I visited a rental house that supplies film crews. They want a six-rotor camera drone with folding arms and a stabilised three-axis camera mount hanging below. A different crew flies each unit every week. Units get landed hard, folded in a hurry and put away damp. We expect to sell 200 a year as a premium product: reliability matters more than price, but cost still counts.

What they need:

- The mount carries up to 3.7 kg: camera, lens, battery and accessories.
- Take-off mass never exceeds 13.6 kg.
- Nine minutes of hover at that mass, on 22.2 V packs, which their chargers suit.
- Their usual camera weighs 2.2 kg complete. The body is 104 mm wide, 98 mm high and 123 mm long, and the lens reaches 102 mm further forward. It has 1/4-20 threads above and below.
- Pan is endless. Tilt runs from straight down to 60° up, and roll is at least 35° each way. Pan reaches 150°/s within half a second; the others reach 120°/s.
- The landing gear stays out of a level shot at every heading, and no rotor vibration shows in the picture.
- In flight it measures at most 1.75 m over the turning blades.
- With the camera mount off and the blades on, it folds into a case 950 mm square and 350 mm deep inside.
- Folding, and taking the camera mount off, need no tools.
- It flies again after a 4 g landing on all its feet with the heaviest camera.
- The depot can exchange a damaged arm, motor included, as one unit.
- It works at 0 to 40 °C in dust and sea air. They don't fly in rain.

## Design

**Lifting 13.6 kg for nine minutes**

At 13.6 kg each rotor carries 22 N. A 457 mm propeller sweeps 0.164 m², so the ideal power is 165 W. With a figure of merit of 0.6 that is 275 W at the shaft, or about 325 W electrical. Six rotors and the electronics take about 2 kW, so nine minutes use 300 Wh. Two 10 Ah packs in parallel hold 444 Wh. With 380 mm propellers the power rises by a fifth and the flight takes 360 Wh, 81% of new packs. That leaves too little for an aged pair, so I stay with 457 mm.

The propellers turn directly on outrunners of 384 rpm/V. Hover needs about 0.58 N m, which draws about 23 A a phase. A 10 mm stator is rated 0.6 N m, which is thin, so I take 12 mm: 0.72 N m at 25 °C, or about 0.66 at 40 °C with the windings at 125 °C. Full thrust is about 43 N at 6,300 rpm and needs 1.1 N m against a peak of 1.2. Six rotors then lift 1.9 times the weight. Each motor's speed controller lies beneath it, rated 30 A at 40 °C and 48 A peak in each phase; 24 A would leave hover no reserve. At 30 A its 2 mΩ transistors give off about 7 W, which a 1 mm pad passes to a rib of the aluminium motor mount with a rise of about 5 K.

Neighbouring blade tips pass about 100 mm apart. The arms rise 6°, and the span over the tips is 1.57 m.

**Folding into a shallow case**

Arms that fold downwards make a narrow package, but a 411 mm arm under the hub and the compass mast above it need about 600 mm of depth. The case has 350. So the arms fold sideways through 120°. With an upright hinge pin, a folded tube would run at the height of its neighbour's root. I lean the pin 14°, and the folded arm passes over it. With the arms folded and the blades swung back along them, the airframe is about 820 mm across and 270 mm deep.

The arm is a 20 mm tube with a 1 mm wall. I design for twice full thrust, 85 N at the motor. That gives 30 N m where the tube leaves its sleeve, over a section modulus of 270 mm³: 112 MPa. Carbon tubes would save about 25 g an arm. I choose 7075-T6 aluminium because a depot can see a dent, while a knocked laminate can hide its damage.

At the hinge the moment is 35 N m. A 6 mm hardened pin takes it into two bushes 24 mm apart, 1,460 N or 41 MPa on each. Because the pin leans, part of the lift tries to fold the arm. With the motor's torque it asks about 260 N of the latch at 85 N of thrust. An over-centre lever pulls the joint shut through two disc springs at 480 N, so the stop faces stay closed. Rubber washers in the hinge hold a folded arm.

The leads pass through the middle of the hinge, beside the pin. A full fold draws out 34 mm of supply lead and 43 mm of signal lead (their distance from the pin times 2.09 rad), which slack loops in the hub give up.

**A camera that pans endlessly**

Legs on the airframe would cross the picture as the camera pans. Retracting them needs a mechanism that crews can break. I put three legs on the gimbal instead, where they turn with the camera. The price is that landing loads pass through the gimbal, and the airframe can't stand without it.

The feet stand 182 mm below the roll axis. The usual lens, pointed down and rolled, reaches 155 mm below it. Of the 27 mm between, a 4 g landing takes about 18 as legs and cross tube bend, and about 10 more as the tubes that carry the camera bend, so nothing is left. Legs that ended 70 mm higher would clear only a level camera: pointed straight down, the lens would reach 35 mm below the feet, and could tip the aircraft over with its blades turning.

Endless pan needs either a slip ring or a separate supply. A slip ring would also put a connector in the quick release. I give the gimbal two packs of its own, 540 g together, and its own radio, so no wire crosses the pan axis. A lever clamp holds the gimbal, and a thumb screw in a groove keeps it from falling if the clamp is left open.

All three axes use one direct-drive motor of 1 N m, 2 N m peak, without a reducer. Pan has roughly 0.1 kg m² to turn, so 150°/s in half a second takes 0.5 N m. On tilt, 3.7 kg standing 10 mm out of balance takes 0.36 N m. Tubes that slide in clamps and slots for the camera screws set the balance. The controller's ranges are 45° each way in roll and 90° in tilt, with buffered stops just outside. The inertial sensor's lead runs close beside the camera, because a loose loop would hang 40 mm below the sensor and catch.

The roll bearings carry the worst moment. In a 4 g landing the camera and about 1 kg of frame weigh 184 N, 159 mm in front of them: 29 N m. The angular-contact pair stands back to back, with an effective span of 26 mm, so with its share of the 184 N itself the worse one sees about 1.2 kN, against 3 kN static.

At 13.6 kg in all, the same landing puts about 185 N on each front foot. It bends the 15 mm cross tube with 40 N m at its clamp, 280 MPa, and the 12 mm leg with 26 N m where it leaves its socket, 296 MPa. 7075-T6 yields at about 500.

The gimbal hangs on a square lattice post from a plate that floats on six silicone mounts. Six rubber buffers take the airframe's weight on the ground.

**Making 200 a year**

Hub plates, walls and other thin flat metal pieces are laser-cut 7075. Clamps, hinges and housings are milled or turned, because 200 sets don't pay for castings. Where bearings, bushes or solid pins are pressed in, the aluminium is 6061: 7075-T6 can crack under lasting stress in damp sea air.

The plastic pieces that repeat six or twelve times earn moulds: blades in glass-filled PBT, motor cups and lead saddles in glass-filled nylon, lamp lenses in polycarbonate. The one cover over the flight board is printed in nylon powder. Motor windings and magnets, bearings, packs, plugs, encoders, radios and the gimbal controller are bought.

Each arm is built, wired and latched on the bench with its own hinge block, then screwed to the lower plate and plugged in. The walls and the upper plate close the hub; tray, isolator and gimbal follow. To exchange an arm, the depot takes off the compass, the tray, the flight board's cover and the upper plate. I accept that, because it keeps the plugs inside the hub and out of the hinge.

**Against the brief**

- Payload: missed as drawn. The mount is designed for 3.7 kg, but the aircraft weighs about 12.0 kg without a camera, which leaves 1.6 kg for one until the frame is lighter.
- Take-off mass: missed. The target of 12.3 kg with the usual camera was itself 0.2 kg too high, because the heaviest one adds 1.5 kg. The pieces as drawn add up to about 14.2 kg, and to about 15.7 kg with 3.7 kg in the mount. At that mass the motors would hover at 0.67 N m, above the 0.66 they bear at 40 °C, so the frame must lose weight first. At least 2.1 kg must go before release; whether the frame can spare that much, and stay strong enough where it is thinned, has still to be calculated.
- Nine minutes at 22.2 V: 300 Wh of 444 by calculation at 13.6 kg, to be tested. Extra mass eats into this. The gimbal's own packs are 14.8 V; the rental house must be asked whether its chargers suit those too.
- Usual camera: met, held by 1/4-20 screws above and below, between plates 98 mm apart and side clamps 131 mm apart.
- Pan, tilt and roll ranges: met. Pan is endless, tilt runs from straight down to 90° up against 60°, and roll is 45° each way against 35°. With the lens about 75° up and the camera rolled, only about 3 mm remains under the controller, so a longer lens loses some upward tilt.
- Speeds: the drives are set for 200°/s in pan and 150°/s in the others; to be tested with the heaviest camera.
- Landing gear out of shot: met. It turns with the camera, and the front feet's centres stand 22 mm behind the front of the usual lens. Rotor vibration in the picture: to be tested.
- Span: met, 1.57 m against 1.75 m.
- Case: about 820 mm across and 270 mm deep by calculation, but only with the blades swung back along the arms; left straight, they reach about 1.17 m. How they clear one another when packed is to be tested.
- No tools: met, but the blades must be lined up first, and the first arm waits at 90° until the other five are folded.
- 4 g landing: met by calculation for tubes and bearings as drawn (at 15.7 kg, about 340 MPa against 500 in the legs, and 1.2 kN against 3 in the roll bearings), but not yet shown with a thinned frame; the whole aircraft is to be tested. A landing on one foot first is harsher and isn't covered.
- Arm exchange: met as a unit; the time is to be tested.
- Dust, damp and temperature: to be tested. The motors are open, so all their bearings have rubber seals; bare ones would take in dust and salt. The seals' drag has to be tested in the gimbal.
- Cost: not costed.

Two weak spots remain. In a 4 g landing the usual lens can still just touch the ground when it points down and is rolled, and a longer one touches sooner, so the camera must be level before landing. If a crew forgets, the aircraft can tip over with its blades turning. That hazard stays open: the legs must be made longer or stiffer before release. The PBT blades are less stiff than carbon ones, and must be run at full speed to check for flutter.

The model doesn't have the lighter frame or the longer or stiffer legs yet.

design.py (build123d, millimetres) builds the pieces and their assembly, and ends with product, the parts list, where each made piece names the folder of its shop programs. Its other words: bodies: what moves as one, the first standing still; joins: how the copies of a body hold; joints: a tree, each at 0 in the pose drawn; stops: copies that meet at the end of a range; cables: drawn only; order: each copy with the way it comes from, and how far; show: about six seconds of the product at work; yearly: how many are made in a year; spec: the ratings, loads, sizes and flows of such a product; drives: what moves each axis; tools: tool points with their payload; balances: it walks, flies, swims or balances. Part 1 of 4:

FILE: design.py
"""Folding cinema hexacopter with a hanging three-axis gimbal."""
import math
from collections import namedtuple

from build123d import *



Hole = namedtuple("Hole", "at along d depth kind through fine", defaults=("drill", True, None))
UP, DOWN, RIGHT, LEFT, BACK, FRONT = (0, 0, 1), (0, 0, -1), (1, 0, 0), (-1, 0, 0), (0, 1, 0), (0, -1, 0)
STANDING = (Align.CENTER, Align.CENTER, Align.MIN)
PITCH = {2: 0.4, 2.5: 0.45, 3: 0.5, 4: 0.7, 6: 1}
M3_CLEAR, M4_CLEAR, SLIT, GLUE_GAP, PRESS, BEARING_FIT, LEAD_IN = 3.4, 4.5, 1, 0.2, 0.02, 0.01, 0.3
LEAD_WAY, SHAFT_WAY, MOUNT_WAY, GROMMET_UP, LINER_WALL, LINER_PLAY = 10, 12, 16, 3, 0.7, 0.15  # holes that pass a lead with its plug, and their liners


def polar(r, angle):
    return r * math.cos(math.radians(angle)), r * math.sin(math.radians(angle))


def corners(x, y):
    return [(x, y), (-x, y), (-x, -y), (x, -y)]


def spot(frame, *p):
    return tuple((frame * Pos(*p)).position)


def way(frame, v):
    return tuple(Vector(spot(frame, *v)) - frame.position)


def facing(at, z, x=None):
    return Plane(origin=at, z_dir=z, x_dir=x).location


# Hub
ARM_ANGLES = range(30, 390, 60)
SIDE_ANGLES = range(0, 360, 60)
HUB_Z, PLATE_T, HUB_ROOM, APOTHEM, CORNER_R = 580, 1.5, 30, 130, 140
FLOOR_Z = HUB_Z + PLATE_T
ROOF_Z = FLOOR_Z + HUB_ROOM
HUB_TOP, HUB_MID = ROOF_Z + PLATE_T, FLOOR_Z + HUB_ROOM / 2
WALL_AT, WALL_L, TAB_L, TAB_AT, TAB_PLAY = 126, 84, 12, 24, 0.3
PORT_D, PORT_AT, SWITCH_D = 6.7, 27, 6
COLUMN_R, ROOF_OPENING = 66, 40
POWER_R, POWER_T, POWER_BOLT, POWER_LIFT = 56, 2, 22, 6
POWER_INLETS, INLET_HOLE = [(19, -13.5), (19, -4.5), (19, 4.5), (19, 13.5)], 4.4
OUTLET_R, OUTLET_PITCH, OUTLET_HOLE, OUTLET_L, OUTLET_AXIS, ARM_PLUG_L, THROTTLE_AT = 44, 7.2, 2.7, 15, 4.2, 8, 13  # XT60 sockets and plugs
LOOM_AT, RADIO_PLUG, SWITCH_PLUG, LAMP_PLUG, PLUG_STANDS = (-30, 0), polar(46, 60), polar(46, 120), polar(46, 300), 4  # JST GH sockets
FLIGHT_W, FLIGHT_BOLT, FLIGHT_LIFT, BOARD_T, BOARD_HOLE, SATELLITE_PLUG, AERIAL_PLUG = 64, 26, 10, 1.6, 3.2, 16, (-28, -14)
COVER_L, COVER_W, COVER_H, COVER_WALL, COVER_R = 116, 98, 30, 1.6, 14
SOCKET_MID, SOCKET_AT, SOCKET_W, SOCKET_T, SOCKET_BOLT, SOCKET_UP, SOCKET_DROP = 15, 14, 24, 12, 9, 8, 36  # the pair stands aside, clear of an open latch lever
ANTENNA_SPOTS, ANTENNA_D = [(10, 100), (-50, 95)], 6.35  # SMA bulkheads, 1/4-36
LAMP_AT = (72, -72)
RADIO_ANGLE, RADIO_R, RADIO_W = 60, 92, 20
SLACK_R, SLACK_OUT, THROTTLE_OUT = 12.5, 6, 18  # the bights that pay out as an arm folds; the throttle line runs outermost in the hinge and has the deepest

# Packs, tray and mast
TRAY_LIFT, TRAY_T, TRAY_L, TRAY_W, PAD_T = 35, 2, 228, 140, 4
TRAY_Z = HUB_TOP + TRAY_LIFT
PACK_L, PACK_W, PACK_H = 160, 62, 56
PACK_Z = TRAY_Z + TRAY_T + PAD_T
STRAP_AT, STRAP_W, STRAP_T = (-47, 17), 20, 1.2
MAST_X, MAST_Y, MAST_D, MAST_H, MAST_T = -122, 25, 6, 118, 2
STAY_X, STAY_H, PUCK_X, PUCK_D, PUCK_H, PUCK_BOLT = -100, 45, -133, 46, 14, 14
BRACE_WAY, HEAD_WAY = (MAST_X + 6, 8), (MAST_X + 5, 6)

# Arm hinge, about the middle of its stop faces
HINGE_R, RISE, ARM_L, FOLD = 153, 6, 411, 120
HINGE_LEAN = 14  # a folded arm passes over its neighbour's root
NOSE = Rot(0, -RISE, 0) * Rot(-HINGE_LEAN, 0, 0)
FOOT_HALF, FOOT_FACE, FOOT_BACK, FOOT_WALL, FOOT_LEG = 26, -11, -43, 6, 10
FOOT_BOLTS = [(x, y) for x in (-19, -38.5) for y in (21, -21)]
PIN_Y, PIN_D, BUSH_D, BUSH_L, KNUCKLE_R, TONGUE_T, HEEL_FROM, HEEL_TO, FORK_GAP = -17.5, 6, 8, 6, 6.5, 14, 1.5, 4.5, 0.5
BOSS_W, BOSS_H, HEAD_H, HEAD_T, STOP_PAD_Y, FACE_RELIEF = 17, 24, 30, 9, 12, 0.5
FRICTION_T, FRICTION_SQUEEZE = 1, 0.15  # rubber washers on both faces of the tongue
FORK_HALF = TONGUE_T / 2 + FRICTION_T - FRICTION_SQUEEZE
WIRE_WAY, FLARE, SLEEVE_D, SLEEVE_FROM, SLEEVE_L, BLOCK_LINER_L = 12, 1, 10.4, -18, 75, 19
LATCH_X, LATCH_Y, BARREL_D, BARREL_WALL, LINK_D, LINK_L, LINK_SLOT, LINK_SWING, EAR = -6, 19.5, 7, 2, 4, 33, 4.4, 35, 5
LINK_THREAD, LINK_FINE, TOMMY_D, TOMMY_AT = 9, 0.5, 1.5, 12
SEAT_D, SEAT_T, SEAT_SUNK, DISC_D, DISC_T, DISC_H, THRUST_T, STACK_BORE = 7, 1.5, 0.8, 12, 0.6, 0.75, 2, 4.2  # on the link, under the cam
CAM_R, CAM_THROW, CAM_PAST, LEVER_SWING, LEVER_L, SAW_R = 7, 2, 15, 120, 50, 12.5
SEAT_X = HEAD_T - SEAT_SUNK
THRUST_X = SEAT_X + SEAT_T + 2 * DISC_H
CAM_X = THRUST_X + THRUST_T + CAM_R + polar(CAM_THROW, CAM_PAST)[0]
CAM_LIFT = polar(CAM_THROW, CAM_PAST)[0] - polar(CAM_THROW, LEVER_SWING - CAM_PAST)[0]
NECK_D, COLLAR_D, COLLAR_AT, ROOT_L, TUBE_AT = 20, 25, 29, 54, 31
ARM_D, TUBE_WALL, KEY_D, KEY_HOLE, ROOT_KEY = 20, 1, 3, 3.05, 42
KEY_L = (COLLAR_D - ARM_D) / 2 + TUBE_WALL  # a tube's pin ends flush with its bore, clear of the leads

# Pod, about the rotor's axis at the height of the tube's
POD_R, CUP_Z, CUP_TOP, CUP_WALL, CUP_EDGE, DRAFT, WELL_D, WELL_H = 37.5, -4, 13, 1.6, 4, 1.5, 6.8, 2
CLAMP_FROM, CLAMP_TO, CLAMP_HALF, MOUNT_TOP, MOUNT_T, TUBE_END, TIP_KEY = -44, -28, 19, 12.5, 3.5, -30, -37
MOTOR_BOLTS = [polar(15, a) for a in range(45, 360, 90)]  # four M3 on a 30 circle
MOTOR_FLANGE_R, PILOT_D, POD_BOLTS, POST_R, DECK_HALF, CUP_SLEEVE_D = 19, 20, [(6, 26), (6, -26)], 3.5, 15.5, 4.5
RIB_FROM, RIB_TO, RIB_HALF, FET_H, HEAT_PAD_T = 14, 20, 18, 1, 1  # the rib that cools the bridge
ESC_R, ESC_FLAT, WIRE_HOLE, ARM_WIRE = 33.5, -25, 3, 4
ESC_SUPPLY, ESC_PHASES, ESC_SIGNAL = [(-19, 7), (-19, -7)], [(25, 12), (25, 0), (25, -12)], (-19, 0)
LENS_W, LENS_BACK, LENS_TOP, LAMP_X = 13, 27, 3, 30.5
SHUT_OFF = 3.5  # the lean of the cup's notch and window, and of the lens's edges, where the mould's halves meet
GATE_RELIEF_W, GATE_RELIEF = 4, 0.6  # room in the window's back edge for the stub of the lens's gate
SADDLE_X, SADDLE_L, SADDLE_W, SADDLE_Z, SADDLE_TOP = -70, 22, 12, -16, -8.6
ROTOR_BEARING, ROTOR_BEARINGS_Z = (6, 15, 5), (MOUNT_TOP - 1.5, 27)  # 696; the lower one is flush, so the clip slides on below the base
STATOR_BORE, STATOR_YOKE, STATOR_D, STACK_Z, STACK_H, AIR_GAP, MAGNET_D = 22, 34, 64, 18, 12, 0.4, 72  # 6412 outrunner
BELL_Z, BELL_ROOF, BELL_TOP, BELL_FACE_R, SHAFT_SEAT, SHAFT_HEAD, SHAFT_HEAD_H = 14, 33.5, 38, 23, 8.5, 11, 1.5
VENT_R, VENT_W, VENT_ARC, SHAFT_PRESS = 29, 7, 32, 0.03
SHIM_T, CLIP_T, CLIP_GROOVE = 0.5, 0.7, 5  # the shim is picked from a set, 0.3 to 0.7, to take up the end float
BLADE_AT, EYE_R, EYE_T, PIVOT_D, YOKE_T, YOKE_W, YOKE_BLOCK, YOKE_GAP, YOKE_STRAP_T = 18, 8.5, 5, 6, 4, 14, 9, 5.6, 2
PROP_R, PROP_PITCH = 228.5, 152
# from the pivot, leading edge, trailing edge, share of the pitch, edge land, upper crown, lower crown
BLADE_ROWS = [(10, EYE_R, -EYE_R, 0, EYE_T, 0, 0), (21, 9, -10.5, 0.12, 3.4, 0.8, 0.1), (36, 11.5, -18, 0.45, 1.6, 2.3, 0.1), (56, 14, -28, 1, 0.8, 3.5, 0.9),
              (80, 14, -27, 1, 0.8, 3.6, 1.2), (110, 12.5, -23.5, 1, 0.8, 3.1, 1.1), (140, 11, -19.5, 1, 0.8, 2.5, 1), (170, 9, -15.5, 1, 0.8, 1.9, 0.7),
              (195, 6.5, -11.5, 1, 0.8, 1.3, 0.5), (PROP_R - BLADE_AT, 2, -7, 1, 0.8, 0.5, 0.2)]
PROP_ANGLES = (30, 16, 120, 66, 76, 26)
STOP_X, STOP_Y = BLADE_AT - YOKE_BLOCK, YOKE_W / 2
BLADE_FOLD = 90 + math.degrees(math.acos(EYE_R / math.hypot(STOP_X, STOP_Y)) - math.atan2(STOP_Y, STOP_X))

# Isolator, quick release and post
CAGE_DROP, RING_T, RING_R, RING_BORE, DAMPER_R, DAMPER_D, DAMPER_H, FLOAT_R = 25, 3, 72, 40, 60, 20, 15, 75
BUFFER_D, FLOAT_WAY = 16, 10
RING_TOP = HUB_Z - CAGE_DROP
FLOAT_Z = RING_TOP + DAMPER_H
RELEASE_H, RELEASE_R, RELEASE_BAND, RELEASE_NECK, RELEASE_LID, RELEASE_PINCH, RELEASE_SEAT = 38, 27, 14, 20, 6, 22.5, 8
RELEASE_BOLTS = [polar(11, a) for a in range(45, 360, 90)]
PLUG_D, PLUG_H, PLUG_FLANGE, PLUG_HOLLOW, PLUG_TAPER, PLUG_LAND, PLUG_RELIEF = 32, 28, 3, 7.5, 6, 2, 0.6
CATCH_Z, CATCH_L, CATCH_GROOVE = 10, 16, 4.6
RELEASE_Z = FLOAT_Z - RELEASE_H
POST_W, POST_WALL, SPIGOT_L, LATTICE_PITCH, LATTICE_BAR, LATTICE_R = 22, 2, 16, 20, 2.4, 1.1
SPIGOT_SCREWS = [(RIGHT, 5), (BACK, 11.5)]  # each pair's axis, and its distance from the post's end
POST_TOP, POST_FOOT_H, POST_FOOT_R = RELEASE_Z - PLUG_FLANGE, 10, 22

# Gimbal drive, from its back
DRIVE_R, DRIVE_L, DRIVE_BACK, DRIVE_RIM, DRIVE_BOSS, RECESS_R, RECESS_H, DRIVE_FACE_R, DRIVE_ROOF = 38, 37, 10, 1.5, 7, 29.5, 7, 23, 32
DRIVE_BEARING, DRIVE_BEARINGS_Z = (20, 32, 7), (7, 20.5)
DRIVE_STATOR_BORE, DRIVE_STATOR_YOKE, DRIVE_STATOR_D, DRIVE_STACK_Z, DRIVE_STACK_H, DRIVE_MAGNET_D = 44, 49, 66, 13, 16, 73  # 6616: 1 N m is 9 kPa in its air gap
DRIVE_SEAT, DRIVE_BORE, BELL_SEAT, BELL_PRESS, NUT_D, NUT_H, NUT_PINS, ENCODER_D = 23, 13, 44, 0.08, 28, 4.5, 24, 32
BACK_BOLTS, FACE_BOLT, ENCODER_BOLTS, LEAD_AT, LEAD_WAY_AT = corners(19, 27.5), 12, [(21, 14), (-21, 14)], (0, -26), (0, -24)
FACE_PILOT, FACE_PILOT_H = 22, 1.5
PEG_R, PEG_D, PEG_L, PEG_BUFFER, LUG_W, LUG_H, LUG_ANGLE = 18.5, 3, 8, 6, 6.4, 4, 67.5

# Gimbal frame
PAN, ROLL, TILT = 12, 3, 5
ROD_D, LEG_D, CLAMP_R, TUBE_OFF, TWIN, TWIN_L, TWIN_PLATE, TWIN_PINCH = 15, 12, 10, 12, 31, 22, 3.5, 42.5
BLOCK_H, BAR_HALF, BAR_SEAT, BAR_EYE, BAR_EAR, BAR_H, BAR_PINCH, BAR_PINCH_Y, WAY_W, WAY_H = 22.5, 16.5, 5, 10.5, 8, 27.5, 23.5, 8, 10, 2.8
TEE_FLOOR, TEE_L, TEE_PINCH, TEE_EAR, TEE_SEAT, TEE_BODY, SOCKET_WALL = 10, 26, 14, 18.5, 6, 10, 2.2
SPINE_Z, CROSS_Y, ELBOW_X, FEET_R, TAIL_Z, TAIL_Y = 363, -100, 116, 300, 313, 14
TILT_Y, ROLL_Z, BAR_Y = -25, 182, 127  # at this height the usual lens clears the ground at every angle while the aircraft stands; a 4 g landing uses up the gap
CAGE_X, CAGE_Z = -15, -5  # the tubes are slid in their clamps until the camera balances
CAGE_HALF, CAGE_TOP, CAGE_BOTTOM, TOP_BAR_Z, LOW_BAR_Z, SIDE_X, SIDE_FLOOR, SIDE_MOUTH = 81, 113, -76, 71, -63, 109, 43, 61
ARM_PLATE_T, AXLE_T, CAMERA_PLATE_T, DECK_T = 4, 5, 6, 2
CELL_X, CELL_Y, CELL_W, CELL_L, CELL_H, CELL_PAD_T = 72, -15, 28, 90, 56, 2
CAMERA_W, CAMERA_FRONT, CAMERA_BACK, LENS_Z, LENS_L, LENS_R, CAMERA_SCREW_Y, FOCUS_AT = 104, -45, 78, 13, 102, 33, 32, (-47, -64)
CAMERA_SCREW_L = CAMERA_PLATE_T + 4.5  # 1/4-20, standing 4.5 out of the plate as ISO 1222 has it
SENDER_BOLTS, SENDER_Z, WHIP_AT = [(0, -46), (0, -94)], 70, (14, -6)
FOOT_R, FOOT_H, FOOT_SOLE, FOOT_Z = 7.5, 17, 4, 1.7
PAN_Z = SPINE_Z + TUBE_OFF
POST_Z = PAN_Z + DRIVE_L + POST_FOOT_H
DECK_Z = PAN_Z - BLOCK_H - DECK_T
DROP_Y = TILT_Y + BAR_Y + 2 * TUBE_OFF + DRIVE_L
TILT_BACK = CAGE_HALF + TUBE_OFF + DRIVE_L
CAMERA_Z = LOW_BAR_Z + TUBE_OFF + CAMERA_PLATE_T
CAMERA_TOP = TOP_BAR_Z - TUBE_OFF - CAMERA_PLATE_T
FRONT_LEG = Vector(*polar(FEET_R, -30), FOOT_Z) - Vector(ELBOW_X, CROSS_Y, SPINE_Z)
TAIL_LEG = Vector(0, FEET_R, FOOT_Z) - Vector(0, DROP_Y + TAIL_Y, TAIL_Z)
SPLAY = math.degrees(math.asin(FRONT_LEG.normalized().X))
LEG_FLOOR, LEG_MOUTH, TAIL_FLOOR, TAIL_MOUTH, ELBOW_FACE, ELBOW_DROP = 13, 30, -5, 14, 14, -4
# outside diameter and length
TUBES = {"Arm tube": (ARM_D, ARM_L + TUBE_END - TUBE_AT), "Spine tube": (ROD_D, DROP_Y - CROSS_Y - 2 * TEE_FLOOR), "Cross tube": (ROD_D, 2 * (ELBOW_X - ELBOW_DROP + CLAMP_R)),
         "Drop tube": (ROD_D, SPINE_Z - ROLL_Z + CLAMP_R + 20), "Back bar": (ROD_D, 2 * (SIDE_X + CLAMP_R)), "Side arm": (ROD_D, BAR_Y - TEE_FLOOR - SIDE_FLOOR),
         "Cage upright": (ROD_D, CAGE_TOP - CAGE_BOTTOM), "Cage bar": (ROD_D, 2 * (CAGE_HALF - TEE_FLOOR)),
         "Front leg": (LEG_D, round(FRONT_LEG.length - LEG_FLOOR - FOOT_SOLE, 1)), "Tail leg": (LEG_D, round(TAIL_LEG.length - TAIL_FLOOR - FOOT_SOLE, 1))}


# Features that many pieces share
def outline(points, plane=Plane.XY):
    """A polygon; a third number rounds that corner."""
    with BuildSketch(plane) as sketch:
        Polygon(*[p[:2] for p in points], align=None)
        for x, y, *radius in points:
            if radius:
                fillet(sketch.vertices().sort_by_distance((x, y, 0))[0], radius[0])
    return sketch.sketch


def both_sides(half):
    return half + [(p[0], -p[1], *p[2:]) for p in reversed(half)]


def turn(profile):
    outside, inside = profile
    revolve(outline(outside + inside[::-1], Plane.XZ), Axis.Z)


def rod(at, along, d, length, mode=Mode.ADD):
    with Locations(facing(at, along)):
        Cylinder(d / 2, length, align=STANDING, mode=mode)


def slab(x0, x1, y0, y1, z0, z1, mode=Mode.ADD):
    with Locations(((x0 + x1) / 2, (y0 + y1) / 2, (z0 + z1) / 2)):
        Box(abs(x1 - x0), abs(y1 - y0), abs(z1 - z0), mode=mode)


def led_in(h):
    """Bores, seats and sockets have a chamfered mouth."""
    return h.d > LINK_D if h.kind in ("ream", "bore", "mouth") else h.kind == "flat" and h.d > LEG_D and not h.through


def drill(holes):
    for h in holes:
        if h.depth:
            rod(h.at, h.along, h.d, h.depth, Mode.SUBTRACT)
        if led_in(h):
            with Locations(facing(h.at, h.along)):
                Cone(h.d / 2 + LEAD_IN, h.d / 2 - LEAD_IN, 2 * LEAD_IN, align=STANDING, mode=Mode.SUBTRACT)
        if h.kind == "tap" and not h.through:
            rod(h.at, h.along, h.d - PITCH[h.d], h.depth + 3 * PITCH[h.d], Mode.SUBTRACT)


def holes(points, d):
    with Locations(*points):
        Circle(d / 2, mode=Mode.SUBTRACT)


def pinch(at, along, jaw, thread, m=3, through=True):
    """A clamp screw's clearance hole through one jaw and the slit, and its thread in the other."""
    return [Hole(at, along, {3: M3_CLEAR, 4: M4_CLEAR}[m], jaw + SLIT, "flat", False), Hole(at, along, m, jaw + SLIT + thread, "tap", through)]


def saw_cut(swing):
    """How far from a barrel's axis a disc stands whose slot lets the link swing so far."""
    edge = math.radians(swing / 2) + math.asin(LINK_D / BARREL_D)
    return BARREL_D / 2 * math.cos(edge) + math.sqrt(SAW_R ** 2 - (BARREL_D / 2 * math.sin(edge)) ** 2)


# Hub
CORNERS = [Rot(0, 0, a) * Pos(HINGE_R, 0, HUB_MID) for a in ARM_ANGLES]
BLOCK_BOLTS = [spot(c, *p)[:2] for c in CORNERS for p in FOOT_BOLTS]
COLUMNS = [polar(COLUMN_R, a) for a in SIDE_ANGLES]
TRAY_POSTS = [(x, y) for x, y in BLOCK_BOLTS if abs(x) < TRAY_L / 2 and abs(y) < PACK_W] + [p for p in COLUMNS if abs(p[1]) > 1]
ROOF_BOLTS = [p for p in BLOCK_BOLTS if p not in TRAY_POSTS]
COVER_BOLTS = [COLUMNS[0], COLUMNS[3]]
MAST_FEET = [(MAST_X, MAST_Y), (MAST_X, -MAST_Y)]


def hub_outline():
    root = (APOTHEM - FOOT_HALF / 2) / math.cos(math.radians(30))
    tab = [(root, -FOOT_HALF), (CORNER_R, -FOOT_HALF), (CORNER_R, FOOT_HALF), (root, FOOT_HALF)]
    with BuildSketch() as sketch:
        add(outline([(*spot(Rot(0, 0, a), *p)[:2], 3) for a in ARM_ANGLES for p in tab]))
        holes(BLOCK_BOLTS + COLUMNS, M3_CLEAR)
        with PolarLocations(WALL_AT + PLATE_T / 2, 6):
            with Locations((0, TAB_AT), (0, -TAB_AT)):
                Rectangle(PLATE_T + TAB_PLAY, TAB_L + TAB_PLAY, mode=Mode.SUBTRACT)
    return sketch.sketch


def make_lower_plate():
    with BuildPart() as part:
        with BuildSketch():
            add(hub_outline())
            holes(corners(POWER_BOLT, POWER_BOLT), M3_CLEAR)
            holes(ANTENNA_SPOTS, PORT_D)
            holes([LAMP_AT], LEAD_WAY)
        extrude(amount=PLATE_T)
    return part.part


def make_upper_plate():
    with BuildPart() as part:
        with BuildSketch():
            add(hub_outline())
            holes(corners(FLIGHT_BOLT, FLIGHT_BOLT) + MAST_FEET, M3_CLEAR)
            with Locations((44, 0), (-44, 0)):  # ways for the flight controller's leads
                SlotOverall(ROOF_OPENING, 14, rotation=90, mode=Mode.SUBTRACT)
            RectangleRounded(ROOF_OPENING, ROOF_OPENING, 8, mode=Mode.SUBTRACT)
        extrude(amount=PLATE_T)
    return part.part


def wall_outline():
    with BuildSketch() as sketch:
        Rectangle(WALL_L, HUB_ROOM)
        with Locations((TAB_AT, 0), (-TAB_AT, 0)):
            Rectangle(TAB_L, HUB_ROOM + 2 * PLATE_T)
    return sketch.sketch


def make_side_wall():
    with BuildPart() as part:
        extrude(wall_outline(), PLATE_T)
    return part.part


def make_ported_wall():
    with BuildPart() as part:
        with BuildSketch():
            add(wall_outline())
            holes([(PORT_AT, 6)], PORT_D)
        extrude(amount=PLATE_T)
    return part.part


SOCKET_Y = SOCKET_UP - HUB_ROOM / 2


def make_socket_wall():
    with BuildPart() as part:
        with BuildSketch():
            add(wall_outline())
            with Locations(*[(SOCKET_MID + s * SOCKET_AT, SOCKET_Y) for s in (1, -1)]):
                RectangleRounded(12, 8, 1.5, mode=Mode.SUBTRACT)
                holes([(SOCKET_BOLT, 0), (-SOCKET_BOLT, 0)], 2.9)
        extrude(amount=PLATE_T)
    return part.part


def make_power_board():
    with BuildPart() as part:
        with BuildSketch():
            RegularPolygon(POWER_R, 6, major_radius=False)
            with PolarLocations(COLUMN_R + 4, 6):
                Rectangle(24, 30, mode=Mode.SUBTRACT)
            holes(corners(POWER_BOLT, POWER_BOLT), BOARD_HOLE)
            holes(POWER_INLETS, INLET_HOLE)
            with PolarLocations(OUTLET_R, 6, start_angle=ARM_ANGLES[0]):
                holes([(0, OUTLET_PITCH / 2), (0, -OUTLET_PITCH / 2)], OUTLET_HOLE)
        extrude(amount=POWER_T)
    return part.part


def make_flight_board():
    with BuildPart() as part:
        with BuildSketch():
            RectangleRounded(FLIGHT_W, FLIGHT_W, 4)
            holes(corners(FLIGHT_BOLT, FLIGHT_BOLT), BOARD_HOLE)
        extrude(amount=BOARD_T)
    return part.part


def make_avionics_cover():
    with BuildPart() as part:
        with BuildSketch():
            RectangleRounded(COVER_L, COVER_W, COVER_R)
        extrude(amount=COVER_H)
        fillet(part.edges().group_by(Axis.Z)[-1], 5)
        offset(amount=-COVER_WALL, openings=part.faces().sort_by(Axis.Z)[0])
        with BuildSketch():
            SlotOverall(2 * COLUMN_R + 12, 12)
            Rectangle(COVER_L - 2 * COVER_WALL, 14, mode=Mode.SUBTRACT)
            holes(COVER_BOLTS, M3_CLEAR)
        extrude(amount=2)
        slab(-COVER_L / 2 - 1, -COVER_L / 2 + 3, 14, 22, 0, 9, Mode.SUBTRACT)  # the satellite lead's notch
    return part.part


def make_tray():
    with BuildPart() as part:
        with BuildSketch():
            add(outline(both_sides([(TRAY_L / 2, 48, 6), (PACK_L / 2, TRAY_W / 2, 10), (-PACK_L / 2, TRAY_W / 2, 10), (-TRAY_L / 2, 48, 6)])))
            holes(TRAY_POSTS + [(STAY_X, 0)], M3_CLEAR)
            with Locations(*[(x, s * (PACK_W + 1)) for x in STRAP_AT for s in (1, -1)]):
                RectangleRounded(STRAP_W + 2, 3, 1, mode=Mode.SUBTRACT)
            with GridLocations(36, 48, 5, 2):
                RectangleRounded(30, 42, 6, mode=Mode.SUBTRACT)
        extrude(amount=TRAY_T)
    return part.part


def make_pack_pad():
    with BuildPart() as part:
        with BuildSketch():
            RectangleRounded(PACK_L - 4, 2 * PACK_W - 24, 6)
            RectangleRounded(PACK_L - 44, 2 * PACK_W - 60, 6, mode=Mode.SUBTRACT)
        extrude(amount=PAD_T)
    return part.part


MAST_ROD_HOLES = [Hole((0, 0, 0), UP, 3, 8, "tap", False), Hole((0, 0, MAST_H), DOWN, 3, 8, "tap", False)]


def make_mast_rod():
    with BuildPart() as part:
        Cylinder(MAST_D / 2, MAST_H, align=STANDING)
        drill(MAST_ROD_HOLES)
    return part.part


def make_mast_brace():
    with BuildPart() as part:
        with BuildSketch():
            add(outline(both_sides([(STAY_X + 5, 4, 3), (MAST_X + 4, MAST_Y + 6, 4), (MAST_X - 6, MAST_Y + 6, 4)])))
            holes(MAST_FEET, MAST_D + 0.3)
            holes([(STAY_X, 0)], M3_CLEAR)
            holes([BRACE_WAY], SHAFT_WAY)
        extrude(amount=MAST_T)
    return part.part


def make_mast_head():
    with BuildPart() as part:
        with BuildSketch():
            add(outline(both_sides([(MAST_X + 14, 12, 4), (MAST_X + 4, MAST_Y + 6, 4), (MAST_X - 6, MAST_Y + 6, 4), (PUCK_X - 18, 10, 6)])))
            holes(MAST_FEET + [(PUCK_X, PUCK_BOLT), (PUCK_X, -PUCK_BOLT)], M3_CLEAR)
            holes([HEAD_WAY], SHAFT_WAY)
        extrude(amount=MAST_T)
    return part.part


# Arm hinge
# The lift's moment goes through the pin into two bushes 24 apart: 35 N m is 1460 N, or 41 MPa, on each.
# The faces meet only on a pad beside the link, so the latch holds just the moment about the pin: 150 N at full thrust.
LEVER_SAW = polar(saw_cut(LEVER_SWING), 180 - LEVER_SWING / 2)
BLOCK_WAY = Hole(spot(NOSE, -FACE_RELIEF, 0, 0), way(NOSE, LEFT), WIRE_WAY, BLOCK_LINER_L)
BLOCK_HOLES = [Hole((x, y, s * HUB_ROOM / 2), (0, 0, -s), 3, 8, "tap", False) for x, y in FOOT_BOLTS for s in (1, -1)] + [
    BLOCK_WAY, Hole(spot(NOSE, 0, PIN_Y, TONGUE_T / 2), way(NOSE, DOWN), PIN_D - PRESS, TONGUE_T, "ream"),
    Hole(spot(NOSE, LATCH_X, LATCH_Y, TONGUE_T / 2), way(NOSE, DOWN), BARREL_D, TONGUE_T, "ream")]
LUG_R = BARREL_D / 2 + BARREL_WALL


def flare(h):
    with Locations(facing(h.at, h.along)):
        Cone(h.d / 2 + FLARE, h.d / 2 - FLARE, 2 * FLARE, align=STANDING, mode=Mode.SUBTRACT)


def hinge_nose():
    flank, along = Vector(polar(1, 90 - FOLD)), Vector(polar(1, -FOLD))
    toe, heel = (Vector(0, PIN_Y) + flank * (KNUCKLE_R + FORK_GAP) + along * k for k in (HEEL_FROM, HEEL_TO))
    start, end = (spot(Pos(0, PIN_Y), *polar(KNUCKLE_R, a))[:2] for a in (105 - FOLD, 58))
    outer, inner, t, b = LATCH_Y + LUG_R, PIN_Y + KNUCKLE_R, TONGUE_T / 2, BOSS_W / 2
    with BuildPart() as part:
        end_view = both_sides([(outer, t), (b, t, 2.5), (b, BOSS_H / 2, 2), (-b, BOSS_H / 2, 2), (-b, t, 2.5), (heel.Y, t)])
        extrude(outline(end_view, Plane.YZ.offset(FOOT_FACE)), KNUCKLE_R + 1 - FOOT_FACE)
        with BuildSketch():
            add(outline([(FOOT_FACE, heel.Y), (heel.X, heel.Y), (toe.X, toe.Y), start, (0, PIN_Y), end, (KNUCKLE_R * math.tan(math.radians(16)), inner),
                         (-FACE_RELIEF, inner), (-FACE_RELIEF, STOP_PAD_Y), (0, STOP_PAD_Y), (0, outer, LUG_R), (FOOT_FACE, outer)]))
            with Locations((0, PIN_Y)):
                Circle(KNUCKLE_R)
        extrude(amount=BOSS_H, both=True, mode=Mode.INTERSECT)
    return part.part


def link_slot():
    """The room that the link sweeps; its ends are the link's stops."""
    with BuildPart() as part:
        with BuildSketch(Plane.XZ):
            Rectangle(LINK_L / 2, LINK_SLOT, align=(Align.MIN, Align.CENTER))
        revolve(axis=Axis.Z, revolution_arc=LINK_SWING)
        for angle in (0, LINK_SWING):
            with BuildSketch(Plane(facing((0, 0, 0), (*polar(1, angle), 0), UP))):
                SlotOverall(LINK_SLOT, LINK_D)
            extrude(amount=LINK_L / 2)
    return part.part


def make_hinge_block():
    inner, wall = FOOT_HALF - FOOT_LEG, FOOT_FACE - FOOT_WALL
    with BuildPart() as part:
        with BuildSketch():
            add(outline(both_sides([(0, FOOT_HALF), (FOOT_BACK, FOOT_HALF, 4), (FOOT_BACK, inner, 4), (wall, inner, 4.5)])))
            holes([(-28.7, s * (FOOT_HALF + 0.5)) for s in (1, -1)], 13)
        extrude(amount=HUB_ROOM / 2, both=True)
        split(bisect_by=Plane(origin=spot(NOSE, FOOT_FACE, 0, 0), z_dir=way(NOSE, LEFT)))
        add(NOSE * hinge_nose())
        drill(BLOCK_HOLES)
        flare(BLOCK_WAY)
        add(NOSE * Pos(LATCH_X, LATCH_Y, 0) * link_slot(), mode=Mode.SUBTRACT)
    return part.part


ROOT_SLEEVE = ([(NECK_D / 2, HEAD_T), (NECK_D / 2, COLLAR_AT - 3), (COLLAR_D / 2, COLLAR_AT + 1), (COLLAR_D / 2, ROOT_L - 0.5), (COLLAR_D / 2 - 0.5, ROOT_L)],
               [(WIRE_WAY / 2, HEAD_T), (WIRE_WAY / 2, TUBE_AT), ((ARM_D + GLUE_GAP) / 2, TUBE_AT), ((ARM_D + GLUE_GAP) / 2, ROOT_L - 0.5), ((ARM_D + GLUE_GAP) / 2 + 0.5, ROOT_L)])
ROOT_WAY = Hole((0, 0, 0), RIGHT, WIRE_WAY, HEAD_T)
ROOT_HOLES = [Hole((0, PIN_Y, HEAD_H / 2), DOWN, BUSH_D, HEAD_H, "ream"), Hole((0, PIN_Y, -HEAD_H / 2), UP, BUSH_D, 0, "mouth"),
              Hole((HEAD_T, LATCH_Y, 0), LEFT, SEAT_D + 0.2, SEAT_SUNK, "flat", False), Hole((ROOT_KEY, -COLLAR_D / 2, 0), BACK, KEY_HOLE, KEY_L)]
FORK_FLOOR = PIN_Y + KNUCKLE_R + FORK_GAP


def make_arm_root():
    back = PIN_Y - KNUCKLE_R
    with BuildPart() as part:
        extrude(outline(both_sides([(LATCH_Y + EAR, TONGUE_T / 2, 1), (0, HEAD_H / 2, 8), (back, HEAD_H / 2)]), Plane.YZ), HEAD_T)
        rod((0, PIN_Y, -HEAD_H / 2), UP, 2 * KNUCKLE_R, HEAD_H)
        revolve(outline([(x, r) for r, x in ROOT_SLEEVE[0] + ROOT_SLEEVE[1][::-1]]), Axis.X)
        slab(-KNUCKLE_R - 1, HEAD_T, back - 1, FORK_FLOOR, -FORK_HALF, FORK_HALF, Mode.SUBTRACT)
        slab(0, HEAD_T, LATCH_Y - LINK_D / 2, LATCH_Y + EAR, -LINK_SLOT / 2, LINK_SLOT / 2, Mode.SUBTRACT)
        drill([ROOT_WAY, *ROOT_HOLES])
        flare(ROOT_WAY)
    return part.part


LEVER_HOLES = [Hole((0, 0, TONGUE_T / 2), DOWN, BARREL_D, TONGUE_T, "ream")]


def make_latch_lever():
    pad, (x, y) = COLLAR_D / 2 - LATCH_Y, polar(CAM_THROW, 180 - CAM_PAST)
    back, crest = pad + 4, Vector(x, y) + Vector(polar(CAM_R, 170 - LEVER_SWING))
    foot = crest.X + (crest.Y - back) * math.tan(math.radians(170 - LEVER_SWING))
    with BuildPart() as part:
        with BuildSketch():
            with Locations((x, y)):
                Circle(CAM_R)
            add(outline([(x, y), (crest.X, crest.Y), (foot, back, 8), (LEVER_L - 12, back, 8), (LEVER_L - 1, back + 2.5, 1), (LEVER_L, back - 0.5, 1), (LEVER_L - 12, pad, 3), (13, pad), (x, y - CAM_R)]))
        extrude(amount=TONGUE_T / 2, both=True)
        drill(LEVER_HOLES)
        rod((*LEVER_SAW, -LINK_SLOT / 2), UP, 2 * SAW_R, LINK_SLOT, Mode.SUBTRACT)
    return part.part


BARREL_R = BARREL_D / 2 - 0.03
BARREL = ([(BARREL_R - 0.3, -TONGUE_T / 2), (BARREL_R, 0.3 - TONGUE_T / 2), (BARREL_R, TONGUE_T / 2 - 0.3), (BARREL_R - 0.3, TONGUE_T / 2)], [(0, -TONGUE_T / 2), (0, TONGUE_T / 2)])
BARREL_HOLES, LEVER_BARREL_HOLES = ([Hole((BARREL_D / 2, 0, 0), LEFT, LINK_D, BARREL_D, "tap", fine=fine)] for fine in (None, LINK_FINE))


def barrel(tapped):
    with BuildPart() as part:
        turn(BARREL)
        drill(tapped)
    return part.part


def make_latch_barrel():
    return barrel(BARREL_HOLES)


def make_lever_barrel():
    return barrel(LEVER_BARREL_HOLES)


# The link is a differential screw, M4 and M4 x 0.5: a turn by its cross hole shortens the latch by 0.2.
# It is set until the two disc springs stand 1.5 high, 0.5 under their free height, and locked with threadlocker: they pull 480 N, and 0.05 of wear costs 8%.
# The cam slides on a bronze washer and rests 15 degrees past centre; the stack's seat is sunk in the ear, so the link can't swing out until the lever is fully open.
LINK = ([(LINK_D / 2 - 0.4, 0), (LINK_D / 2, 0.4), (LINK_D / 2, LINK_L - 0.4), (LINK_D / 2 - 0.4, LINK_L)], [(0, 0), (0, LINK_L)])
LINK_HOLES = [Hole((0, LINK_D / 2, TOMMY_AT), FRONT, TOMMY_D, LINK_D)]


def make_latch_link():
    with BuildPart() as part:
        turn(LINK)
        drill(LINK_HOLES)
    return part.part


def cross_hole(x, along, d, depth, tube=ARM_D):
    return Hole(tuple(Vector(x, 0, 0) - Vector(along) * tube / 2), along, d, depth)


def pin_holes(name, *places):
    """For the spring pins that clock a tube's clamps; places are measured from its middle."""
    return [cross_hole(TUBES[name][1] / 2 + s * x, along, KEY_D, ROD_D, ROD_D) for x, along in places for s in (1, -1)]


TUBE_HOLES = {"Arm tube": [cross_hole(ROOT_KEY - TUBE_AT, way(Rot(-HINGE_LEAN, 0, 0), BACK), KEY_D + 0.1, 3), cross_hole(ARM_L + TIP_KEY - TUBE_AT, UP, KEY_D + 0.1, 3),
                           cross_hole(ARM_L + SADDLE_X - TUBE_AT - 3, UP, 6, 3)],
              "Cross tube": pin_holes("Cross tube", (TWIN, BACK), (ELBOW_X - ELBOW_DROP, tuple(Vector(0, FRONT_LEG.Y, FRONT_LEG.Z).normalized()))),
              "Back bar": pin_holes("Back bar", (SIDE_X, FRONT))}


def make_tube(name):
    d, length = TUBES[name]
    with BuildPart() as part:
        with BuildSketch(Plane.YZ):
            Circle(d / 2)
            Circle(d / 2 - TUBE_WALL, mode=Mode.SUBTRACT)
        extrude(amount=length)
        drill(TUBE_HOLES.get(name, []))
    return part.part


def make_arm_tube():
    return make_tube("Arm tube")


def saddle_skin():
    with BuildPart() as part:
        with BuildSketch(Plane.XY.offset(SADDLE_TOP)):
            RectangleRounded(SADDLE_L, SADDLE_W, 3)
        extrude(amount=SADDLE_Z - SADDLE_TOP, taper=4)
    return part.part


def make_lead_saddle():
    with BuildPart() as part:
        add(saddle_skin())
        with BuildSketch(Plane.XY.offset(SADDLE_TOP)):
            with Locations((3, 0)):
                RectangleRounded(SADDLE_L + 1.6, SADDLE_W - 5, 1.5)
        channel = extrude(amount=SADDLE_Z - SADDLE_TOP + CUP_WALL, taper=4, mode=Mode.PRIVATE)
        add(channel.fillet(0.6, channel.edges().group_by(Axis.Z)[0]), mode=Mode.SUBTRACT)
        rod((-SADDLE_L, 0, 0), RIGHT, ARM_D + GLUE_GAP, 2 * SADDLE_L, Mode.SUBTRACT)
    return part.part


# Pod
MOUNT_Z, RIB_Z = MOUNT_TOP - MOUNT_T, BOARD_T + FET_H + HEAT_PAD_T
MOUNT_PINCH = ((CLAMP_FROM + CLAMP_TO) / 2, 14.5, -MOUNT_TOP)
MOUNT_HOLES = [Hole((x, y, MOUNT_Z), UP, M3_CLEAR, MOUNT_T) for x, y in MOTOR_BOLTS] + [Hole((0, 0, MOUNT_Z), UP, PILOT_D, MOUNT_T)] + [
    Hole((x, y, BOARD_T), UP, 3, MOUNT_TOP - BOARD_T, "tap") for x, y in POD_BOLTS] + [
    Hole((CLAMP_FROM, 0, 0), RIGHT, ARM_D, TUBE_END - CLAMP_FROM, "bore", False), Hole((CLAMP_FROM, 0, 0), RIGHT, MOUNT_WAY, CLAMP_TO - CLAMP_FROM, "flat"),
    Hole((TIP_KEY, 0, -MOUNT_TOP), UP, KEY_HOLE, KEY_L), Hole(MOUNT_PINCH, UP, 6, 4, "flat", False),
    Hole((MOUNT_PINCH[0], -MOUNT_PINCH[1], -MOUNT_TOP), UP, 6, 2 * MOUNT_TOP)] + pinch(MOUNT_PINCH, UP, MOUNT_TOP - SLIT / 2, 8.5, through=False)


def rib_plan(z):
    return outline(both_sides([(RIB_TO, RIB_HALF, 2), (RIB_FROM, RIB_HALF, 2)]), Plane.XY.offset(z))


def make_motor_mount():
    x, y = POD_BOLTS[0]
    with BuildPart() as part:
        extrude(outline(both_sides([(CLAMP_TO, CLAMP_HALF, 1.5), (CLAMP_FROM, CLAMP_HALF, 4)]), Plane.XY.offset(-MOUNT_TOP)), 2 * MOUNT_TOP)
        deck = [(RIB_TO, RIB_HALF, 2), (x + 5, RIB_HALF, 4.5), (x + 5, y + 4, 4), (x - 5, y + 4, 4), (x - 5, DECK_HALF, 5),
                (CLAMP_TO + 7, DECK_HALF, 6), (CLAMP_TO + 1, CLAMP_HALF, 3), (CLAMP_TO - 3, CLAMP_HALF)]
        extrude(outline(both_sides(deck), Plane.XY.offset(MOUNT_Z)), MOUNT_T)
        extrude(rib_plan(RIB_Z), MOUNT_Z - RIB_Z)
        for p in POD_BOLTS:
            rod((*p, BOARD_T), UP, 2 * POST_R, MOUNT_Z - BOARD_T)
        drill(MOUNT_HOLES)
        slab(CLAMP_FROM, CLAMP_TO, 0, CLAMP_HALF, -SLIT / 2, SLIT / 2, Mode.SUBTRACT)
    return part.part


def seats(bearing, low, high, start, end):
    """The bore of a housing with a bearing seat at each end and a shoulder between."""
    r, w = (bearing[1] - BEARING_FIT) / 2, bearing[2]
    return [(r + 0.3, start), (r, start + 0.3), (r, low + w), (r - 1, low + w), (r - 1, high), (r, high), (r, end - 0.3), (r + 0.3, end)]


BASE_TOP, FLANGE_TOP, SPIGOT_R = ROTOR_BEARINGS_Z[1] + ROTOR_BEARING[2], MOUNT_TOP + 4.5, STATOR_BORE / 2 - 0.02
MOTOR_BASE = ([(PILOT_D / 2 - 0.35, MOUNT_TOP - 1.5), (PILOT_D / 2 - 0.05, MOUNT_TOP - 1.2), (PILOT_D / 2 - 0.05, MOUNT_TOP), (MOTOR_FLANGE_R, MOUNT_TOP), (MOTOR_FLANGE_R, FLANGE_TOP),
               (12.5, FLANGE_TOP), (12.5, STACK_Z), (SPIGOT_R, STACK_Z), (SPIGOT_R, BASE_TOP - 0.5), (SPIGOT_R - 0.5, BASE_TOP)],
              seats(ROTOR_BEARING, *ROTOR_BEARINGS_Z, MOUNT_TOP - 1.5, BASE_TOP))
MOTOR_BASE_HOLES = [Hole((x, y, MOUNT_TOP), UP, 3, FLANGE_TOP - MOUNT_TOP, "tap") for x, y in MOTOR_BOLTS]


def make_motor_base():
    with BuildPart() as part:
        turn(MOTOR_BASE)
        drill(MOTOR_BASE_HOLES)
    return part.part


MAGNET_TOP = STACK_Z + STACK_H + 0.5
MOTOR_BELL = ([(POD_R, BELL_Z), (POD_R, BELL_TOP - 3.2), (POD_R - 1.2, BELL_TOP - 2), (BELL_FACE_R, BELL_TOP)],
              [(MAGNET_D / 2 + 0.4, BELL_Z), (MAGNET_D / 2, BELL_Z + 0.4), (MAGNET_D / 2, MAGNET_TOP), (MAGNET_D / 2 - 1.5, MAGNET_TOP), (MAGNET_D / 2 - 1.5, BELL_ROOF),
               (SHAFT_SEAT / 2, BELL_ROOF), (SHAFT_SEAT / 2, BELL_TOP - 0.3), (SHAFT_SEAT / 2 + 0.3, BELL_TOP)])
MOTOR_BELL_HOLES = [Hole((s * BLADE_AT, 0, BELL_TOP), DOWN, 3, BELL_TOP - BELL_ROOF, "tap") for s in (1, -1)] + [
    Hole((*polar(16, a), BELL_TOP), DOWN, 9, BELL_TOP - BELL_ROOF) for a in (60, 120, 240, 300)]


def make_motor_bell():
    with BuildPart() as part:
        turn(MOTOR_BELL)
        with BuildSketch(Plane.XY.offset(BELL_ROOF - 1)):
            for a in SIDE_ANGLES:
                with BuildLine(mode=Mode.PRIVATE):
                    arc = CenterArc((0, 0), VENT_R, a - VENT_ARC / 2, VENT_ARC)
                SlotArc(arc, VENT_W)
        extrude(amount=BELL_TOP - BELL_ROOF + 1, mode=Mode.SUBTRACT)
        drill(MOTOR_BELL_HOLES)
    return part.part


JOURNAL_R, GROOVE_TOP = ROTOR_BEARING[0] / 2, ROTOR_BEARINGS_Z[0] - SHIM_T
SHAFT_END, SEAT_R = GROOVE_TOP - 2.5, (SHAFT_SEAT + SHAFT_PRESS) / 2
MOTOR_SHAFT = ([(JOURNAL_R - 0.4, SHAFT_END), (JOURNAL_R, SHAFT_END + 0.4), (JOURNAL_R, BASE_TOP), (SEAT_R - 0.3, BASE_TOP), (SEAT_R, BASE_TOP + 0.3), (SEAT_R, BELL_TOP),
                (SHAFT_HEAD / 2 - 0.03, BELL_TOP), (SHAFT_HEAD / 2 - 0.03, BELL_TOP + SHAFT_HEAD_H)], [(0, SHAFT_END), (0, BELL_TOP + SHAFT_HEAD_H)])
CLIP_SLOT = (CLIP_GROOVE / 2, GROOVE_TOP - CLIP_T - 0.05, GROOVE_TOP)


def make_motor_shaft():
    r, z0, z1 = CLIP_SLOT
    with BuildPart() as part:
        turn(MOTOR_SHAFT)
        revolve(outline([(r, z0), (r + 1, z0), (r + 1, z1), (r, z1)], Plane.XZ), Axis.Z, mode=Mode.SUBTRACT)
    return part.part


YOKE_H = YOKE_T + YOKE_GAP
PIVOTS = [(BLADE_AT, 0), (-BLADE_AT, 0)]
YOKE_HOLES = [Hole((*p, YOKE_H), DOWN, 3.2, YOKE_H) for p in PIVOTS] + [Hole((0, 0, YOKE_H), DOWN, 8, YOKE_H), Hole((0, 0, 0), UP, SHAFT_HEAD, SHAFT_HEAD_H + 0.3, "bore", False)]


def make_propeller_yoke():
    with BuildPart() as part:
        with BuildSketch():
            SlotCenterToCenter(2 * BLADE_AT, YOKE_W)
        extrude(amount=YOKE_T)
        slab(-YOKE_BLOCK, YOKE_BLOCK, -YOKE_W / 2, YOKE_W / 2, YOKE_T, YOKE_H)
        for p in PIVOTS:
            rod((*p, YOKE_T), UP, PIVOT_D, YOKE_GAP)
        drill(YOKE_HOLES)
    return part.part


def make_yoke_strap():
    with BuildPart() as part:
        with BuildSketch():
            SlotCenterToCenter(2 * BLADE_AT, YOKE_W)
            holes(PIVOTS, 3.2)
            SlotOverall(16, 6, mode=Mode.SUBTRACT)
        extrude(amount=YOKE_STRAP_T)
    return part.part


def blade_curve(row, lift, crown, hand):
    """Points across the blade from its leading edge, so far above the chord."""
    s, lead, trail, share = row[:4]
    slope = share * PROP_PITCH / (2 * math.pi * (s + BLADE_AT))
    arch = ((0, 0), (0.12, 0.62), (0.35, 1), (0.7, 0.62), (1, 0))
    return [(hand * (y := lead + (trail - lead) * u), y * slope + lift + crown * k) for u, k in arch]


# Blades are weighed and paired within 0.05 g; each rotor is then spun and trimmed with balancing putty inside its bell.
def blade(hand):
    with BuildPart() as part:
        for row in BLADE_ROWS:
            land, upper, lower = row[4:]
            top, under = blade_curve(row, land / 2, upper, hand), blade_curve(row, -land / 2, lower, hand)
            with BuildSketch(Plane.YZ.offset(row[0])):
                with BuildLine():
                    Spline(*top)
                    Line(top[-1], under[-1])
                    Spline(*under[::-1])
                    Line(under[0], top[0])
                make_face()
        loft()
        with BuildSketch():
            Circle(EYE_R)
            Rectangle(BLADE_ROWS[0][0], 2 * EYE_R, align=(Align.MIN, Align.CENTER))
            Circle(PIVOT_D / 2 + 0.1, mode=Mode.SUBTRACT)
        extrude(amount=EYE_T / 2, both=True)
    return part.part


def make_right_blade():
    return blade(1)


def make_left_blade():
    return blade(-1)


def cup_form(inset):
    foot = POD_R - inset - (CUP_TOP - CUP_Z - inset) * math.tan(math.radians(DRAFT))
    return outline([(0, CUP_Z + inset), (foot, CUP_Z + inset, CUP_EDGE - inset), (POD_R - inset, CUP_TOP), (0, CUP_TOP)], Plane.XZ)


def screw_wells():
    with BuildPart(mode=Mode.PRIVATE) as wells:
        for p in POD_BOLTS:
            rod((*p, CUP_Z), UP, WELL_D, WELL_H)
        fillet(wells.edges().group_by(Axis.Z)[-1], 0.5)
    return wells.part


def lens_room(play):
    """The window wraps the cup's lower rim, so that the lamp shines outward and down."""
    half = LENS_W / 2 - play
    with BuildPart(mode=Mode.PRIVATE) as room:
        extrude(outline(both_sides([(POD_R + LENS_W, half), (LENS_BACK + play, half, 1.5)]), Plane.XY.offset(CUP_Z)), LENS_TOP - play - CUP_Z, dir=UP, taper=SHUT_OFF)
    return room.part

def cup_window():
    relief = both_sides([(LENS_BACK + GATE_RELIEF_W, GATE_RELIEF_W / 2), (LENS_BACK - GATE_RELIEF, GATE_RELIEF_W / 2, 0.5)])
    with BuildPart(mode=Mode.PRIVATE) as window:
        add(lens_room(0))
        extrude(outline(relief, Plane.XY.offset(CUP_Z)), 2 * CUP_WALL, dir=UP, taper=SHUT_OFF)
    return window.part


def cup_notch():
    """It clears the motor mount's clamp."""
    plan = both_sides([(CLAMP_TO + 0.3, CLAMP_HALF + 0.3, 1.5), (CLAMP_FROM, CLAMP_HALF + 0.3, 1.5)])
    with BuildPart(mode=Mode.PRIVATE) as notch:
        extrude(outline(plan, Plane.XY.offset(CUP_Z)), CUP_TOP - CUP_Z, dir=UP, taper=-SHUT_OFF)
    return notch.part


def cup_skin():
    with BuildPart() as part:
        revolve(cup_form(0), Axis.Z)
        add([screw_wells(), cup_window()], mode=Mode.SUBTRACT)
        add(cup_notch())
    return part.part


def make_pod_cup():
    with BuildPart() as part:
        revolve(cup_form(0), Axis.Z)
        revolve(cup_form(CUP_WALL), Axis.Z, mode=Mode.SUBTRACT)
        for p in POD_BOLTS:
            rod((*p, CUP_Z + 1), UP, WELL_D + 3, -CUP_Z - 1)
        fillet([e for e in part.edges().filter_by(GeomType.CIRCLE) if e.radius < 5 and abs(e.arc_center.Z - CUP_Z - CUP_WALL) < 0.01], 0.6)
        add(screw_wells(), mode=Mode.SUBTRACT)
        for p in POD_BOLTS:
            rod((*p, CUP_Z), UP, CUP_SLEEVE_D + 0.1, -CUP_Z, Mode.SUBTRACT)
        rod((*ESC_SIGNAL, CUP_Z), UP, 5, CUP_WALL, Mode.SUBTRACT)
        add([cup_notch(), cup_window()], mode=Mode.SUBTRACT)
    return part.part


def make_pod_lens():
    with BuildPart() as part:
        revolve(cup_form(0), Axis.Z)
        revolve(cup_form(CUP_WALL), Axis.Z, mode=Mode.SUBTRACT)
        add(lens_room(GLUE_GAP / 2), mode=Mode.INTERSECT)
    return part.part


def make_speed_controller():
    with BuildPart() as part:
        with BuildSketch():
            Circle(ESC_R)
            with Locations((ESC_FLAT, 0)):
                Rectangle(ESC_R, 2 * ESC_R, align=(Align.MAX, Align.CENTER), mode=Mode.SUBTRACT)
            holes(POD_BOLTS, BOARD_HOLE)
            holes(ESC_SUPPLY + ESC_PHASES, WIRE_HOLE)
        extrude(amount=BOARD_T)
    return part.part


# Isolator, quick release and post
# In flight the gimbal's weight presses the dampers; on the ground the airframe presses the buffers round the cage's spacers, which pass
# through the floating plate and keep it captive. A moment presses dampers on one side and buffers on the other: 11 N m is about 60 N on one.
DAMPERS = [polar(DAMPER_R, a) for a in ARM_ANGLES]


def make_cage_ring():
    with BuildPart() as part:
        with BuildSketch():
            Circle(RING_R)
            Circle(RING_BORE, mode=Mode.SUBTRACT)
            holes(COLUMNS, M3_CLEAR)
            holes(DAMPERS, M4_CLEAR)
            with PolarLocations(RING_BORE + 12, 6):
                SlotOverall(34, 14, rotation=90, mode=Mode.SUBTRACT)
        extrude(amount=RING_T)
    return part.part


def make_floating_plate():
    with BuildPart() as part:
        with BuildSketch():
            Circle(FLOAT_R)
            holes(RELEASE_BOLTS, M3_CLEAR)
            holes(DAMPERS, M4_CLEAR)
            holes(COLUMNS, FLOAT_WAY)
            with PolarLocations(0, 6):
                add(outline([(16, 0, 6), (56, -23, 7), (56, 23, 7)]), mode=Mode.SUBTRACT)
        extrude(amount=RING_T)
    return part.part


RELEASE_SOCKET = ([(RELEASE_R - 0.5, 0), (RELEASE_R, 0.5), (RELEASE_R, RELEASE_BAND - 0.5), (RELEASE_R - 0.5, RELEASE_BAND), (RELEASE_NECK, RELEASE_BAND), (RELEASE_NECK, RELEASE_H)],
                  [(PLUG_D / 2 + 1, 0), (PLUG_D / 2, 1), (PLUG_D / 2, RELEASE_H - RELEASE_LID), (6, RELEASE_H - RELEASE_LID), (6, RELEASE_H)])
RELEASE_HOLES = [Hole((x, y, RELEASE_H), DOWN, 3, RELEASE_LID, "tap") for x, y in RELEASE_BOLTS] + [
    Hole((0, RELEASE_R, CATCH_Z), FRONT, 4, RELEASE_R - PLUG_D / 2 + 1, "tap")] + pinch((RELEASE_PINCH, -RELEASE_SEAT, RELEASE_BAND / 2), BACK, RELEASE_SEAT - SLIT / 2, 18, 4)


def make_release_socket():
    with BuildPart() as part:
        turn(RELEASE_SOCKET)
        slab(RELEASE_PINCH - 4, RELEASE_R, -RELEASE_R, -RELEASE_SEAT, 0, RELEASE_BAND, Mode.SUBTRACT)
        drill(RELEASE_HOLES)
        slab(0, RELEASE_R, -SLIT / 2, SLIT / 2, 0, RELEASE_H, Mode.SUBTRACT)
    return part.part


SPIGOT_W, PLUG_R = POST_W - 2 * POST_WALL - GLUE_GAP, PLUG_D / 2 - 0.05
RELEASE_PLUG = ([(RELEASE_NECK, -PLUG_FLANGE), (RELEASE_NECK, 0), (PLUG_R, 0), (PLUG_R, PLUG_H - PLUG_TAPER), (PLUG_R - 2, PLUG_H)], [(0, -PLUG_FLANGE), (0, 1), (PLUG_HOLLOW, 1), (PLUG_HOLLOW, PLUG_H)])
# The safety catch enters the groove at any angle until its shoulder seats; it clamps nothing, and carries the gimbal if the clamp is left open.
# Behind the nose's short land the plug is relieved, so it can't wedge.
PLUG_GROOVES = [(RELEASE_R - CATCH_L - 1.5, CATCH_Z - CATCH_GROOVE / 2, CATCH_Z + CATCH_GROOVE / 2), (PLUG_R - PLUG_RELIEF, CATCH_Z, PLUG_H - PLUG_TAPER - PLUG_LAND)]


def spigot(z):
    """It is bonded into the post with epoxy, and screwed on all four sides."""
    extrude(outline([(*p, 2) for p in corners(SPIGOT_W / 2, SPIGOT_W / 2)], Plane.XY.offset(z)), SPIGOT_L)


def spigot_holes(shoulder, sense):
    return [Hole(tuple(Vector(0, 0, shoulder + sense * z) - Vector(along) * SPIGOT_W / 2), along, 4, SPIGOT_W, "tap") for along, z in SPIGOT_SCREWS]


PLUG_HOLES = spigot_holes(-PLUG_FLANGE, -1)


def make_release_plug():
    with BuildPart() as part:
        turn(RELEASE_PLUG)
        for r, z0, z1 in PLUG_GROOVES:
            revolve(outline([(r, z0), (RELEASE_NECK, z0), (RELEASE_NECK, z1), (r, z1)], Plane.XZ), Axis.Z, mode=Mode.SUBTRACT)
        spigot(-PLUG_FLANGE - SPIGOT_L)
        drill(PLUG_HOLES)
    return part.part


POST_L = POST_TOP - POST_Z
POST_HOLES = [Hole(tuple(Vector(0, 0, z) - Vector(along) * s * POST_W / 2), tuple(Vector(along) * s), M4_CLEAR, POST_WALL) for along, end in SPIGOT_SCREWS for s in (1, -1) for z in (end, POST_L - end)]


def make_lattice_post():
    a, b = POST_W / 2 - POST_WALL - 0.5, LATTICE_PITCH / 2
    k = 1 - LATTICE_BAR / 2 * math.hypot(a, b) / (a * b)
    diamond = [(a * k, 0), (0, b * k), (-a * k, 0), (0, -b * k)]
    wedge = [(a * (1 - k), 0), (a, -b * k), (a, b * k)]
    with BuildPart() as part:
        with BuildSketch():
            RectangleRounded(POST_W, POST_W, 1)
            Rectangle(POST_W - 2 * POST_WALL, POST_W - 2 * POST_WALL, mode=Mode.SUBTRACT)
        extrude(amount=POST_L)
        for plane in (Plane.XZ, Plane.YZ):
            windows = [outline([(x, y + POST_L / 2 + i * LATTICE_PITCH, LATTICE_R) for x, y in diamond], plane) for i in (-1.5, -0.5, 0.5, 1.5)]
            windows += [outline([(s * x, y + POST_L / 2 + i * LATTICE_PITCH, LATTICE_R) for x, y in wedge], plane) for i in (-1, 0, 1) for s in (1, -1)]
            extrude([w.face() for w in windows], POST_W, both=True, mode=Mode.SUBTRACT)
        drill(POST_HOLES)
    return part.part


FACE_PILOT_R = FACE_PILOT / 2 - 0.03
POST_FOOT = ([(FACE_PILOT_R - LEAD_IN, -FACE_PILOT_H), (FACE_PILOT_R, LEAD_IN - FACE_PILOT_H), (FACE_PILOT_R, 0), (POST_FOOT_R, 0), (POST_FOOT_R, POST_FOOT_H - 4), (POST_FOOT_R - 4, POST_FOOT_H)],
             [(8, -FACE_PILOT_H), (8, POST_FOOT_H - 4), (0, POST_FOOT_H - 4), (0, POST_FOOT_H)])
POST_FOOT_BOLTS = [polar(FACE_BOLT * math.sqrt(2), a) for a in range(0, 360, 90)]
POST_FOOT_HOLES = [Hole((x, y, POST_FOOT_H), DOWN, d, depth, kind, through) for x, y in POST_FOOT_BOLTS for d, depth, kind, through in ((6, POST_FOOT_H - 5.5, "flat", False), (M3_CLEAR, POST_FOOT_H, "drill", True))] + spigot_holes(POST_FOOT_H, 1)


def make_post_foot():
    with BuildPart() as part:
        turn(POST_FOOT)
        spigot(POST_FOOT_H)
        drill(POST_FOOT_HOLES)
    return part.part


# Two lugs on the base part the circle into two arcs. The shaft's buffered peg stops at 48 degrees each way in the short one (roll),
# and at 93 in the long one (tilt), just outside the controller's ranges; the pan shaft has no peg.
DRIVE_SPIGOT_TOP, DRIVE_SPIGOT_R = DRIVE_BEARINGS_Z[1] + DRIVE_BEARING[2], DRIVE_STATOR_BORE / 2 - 0.02
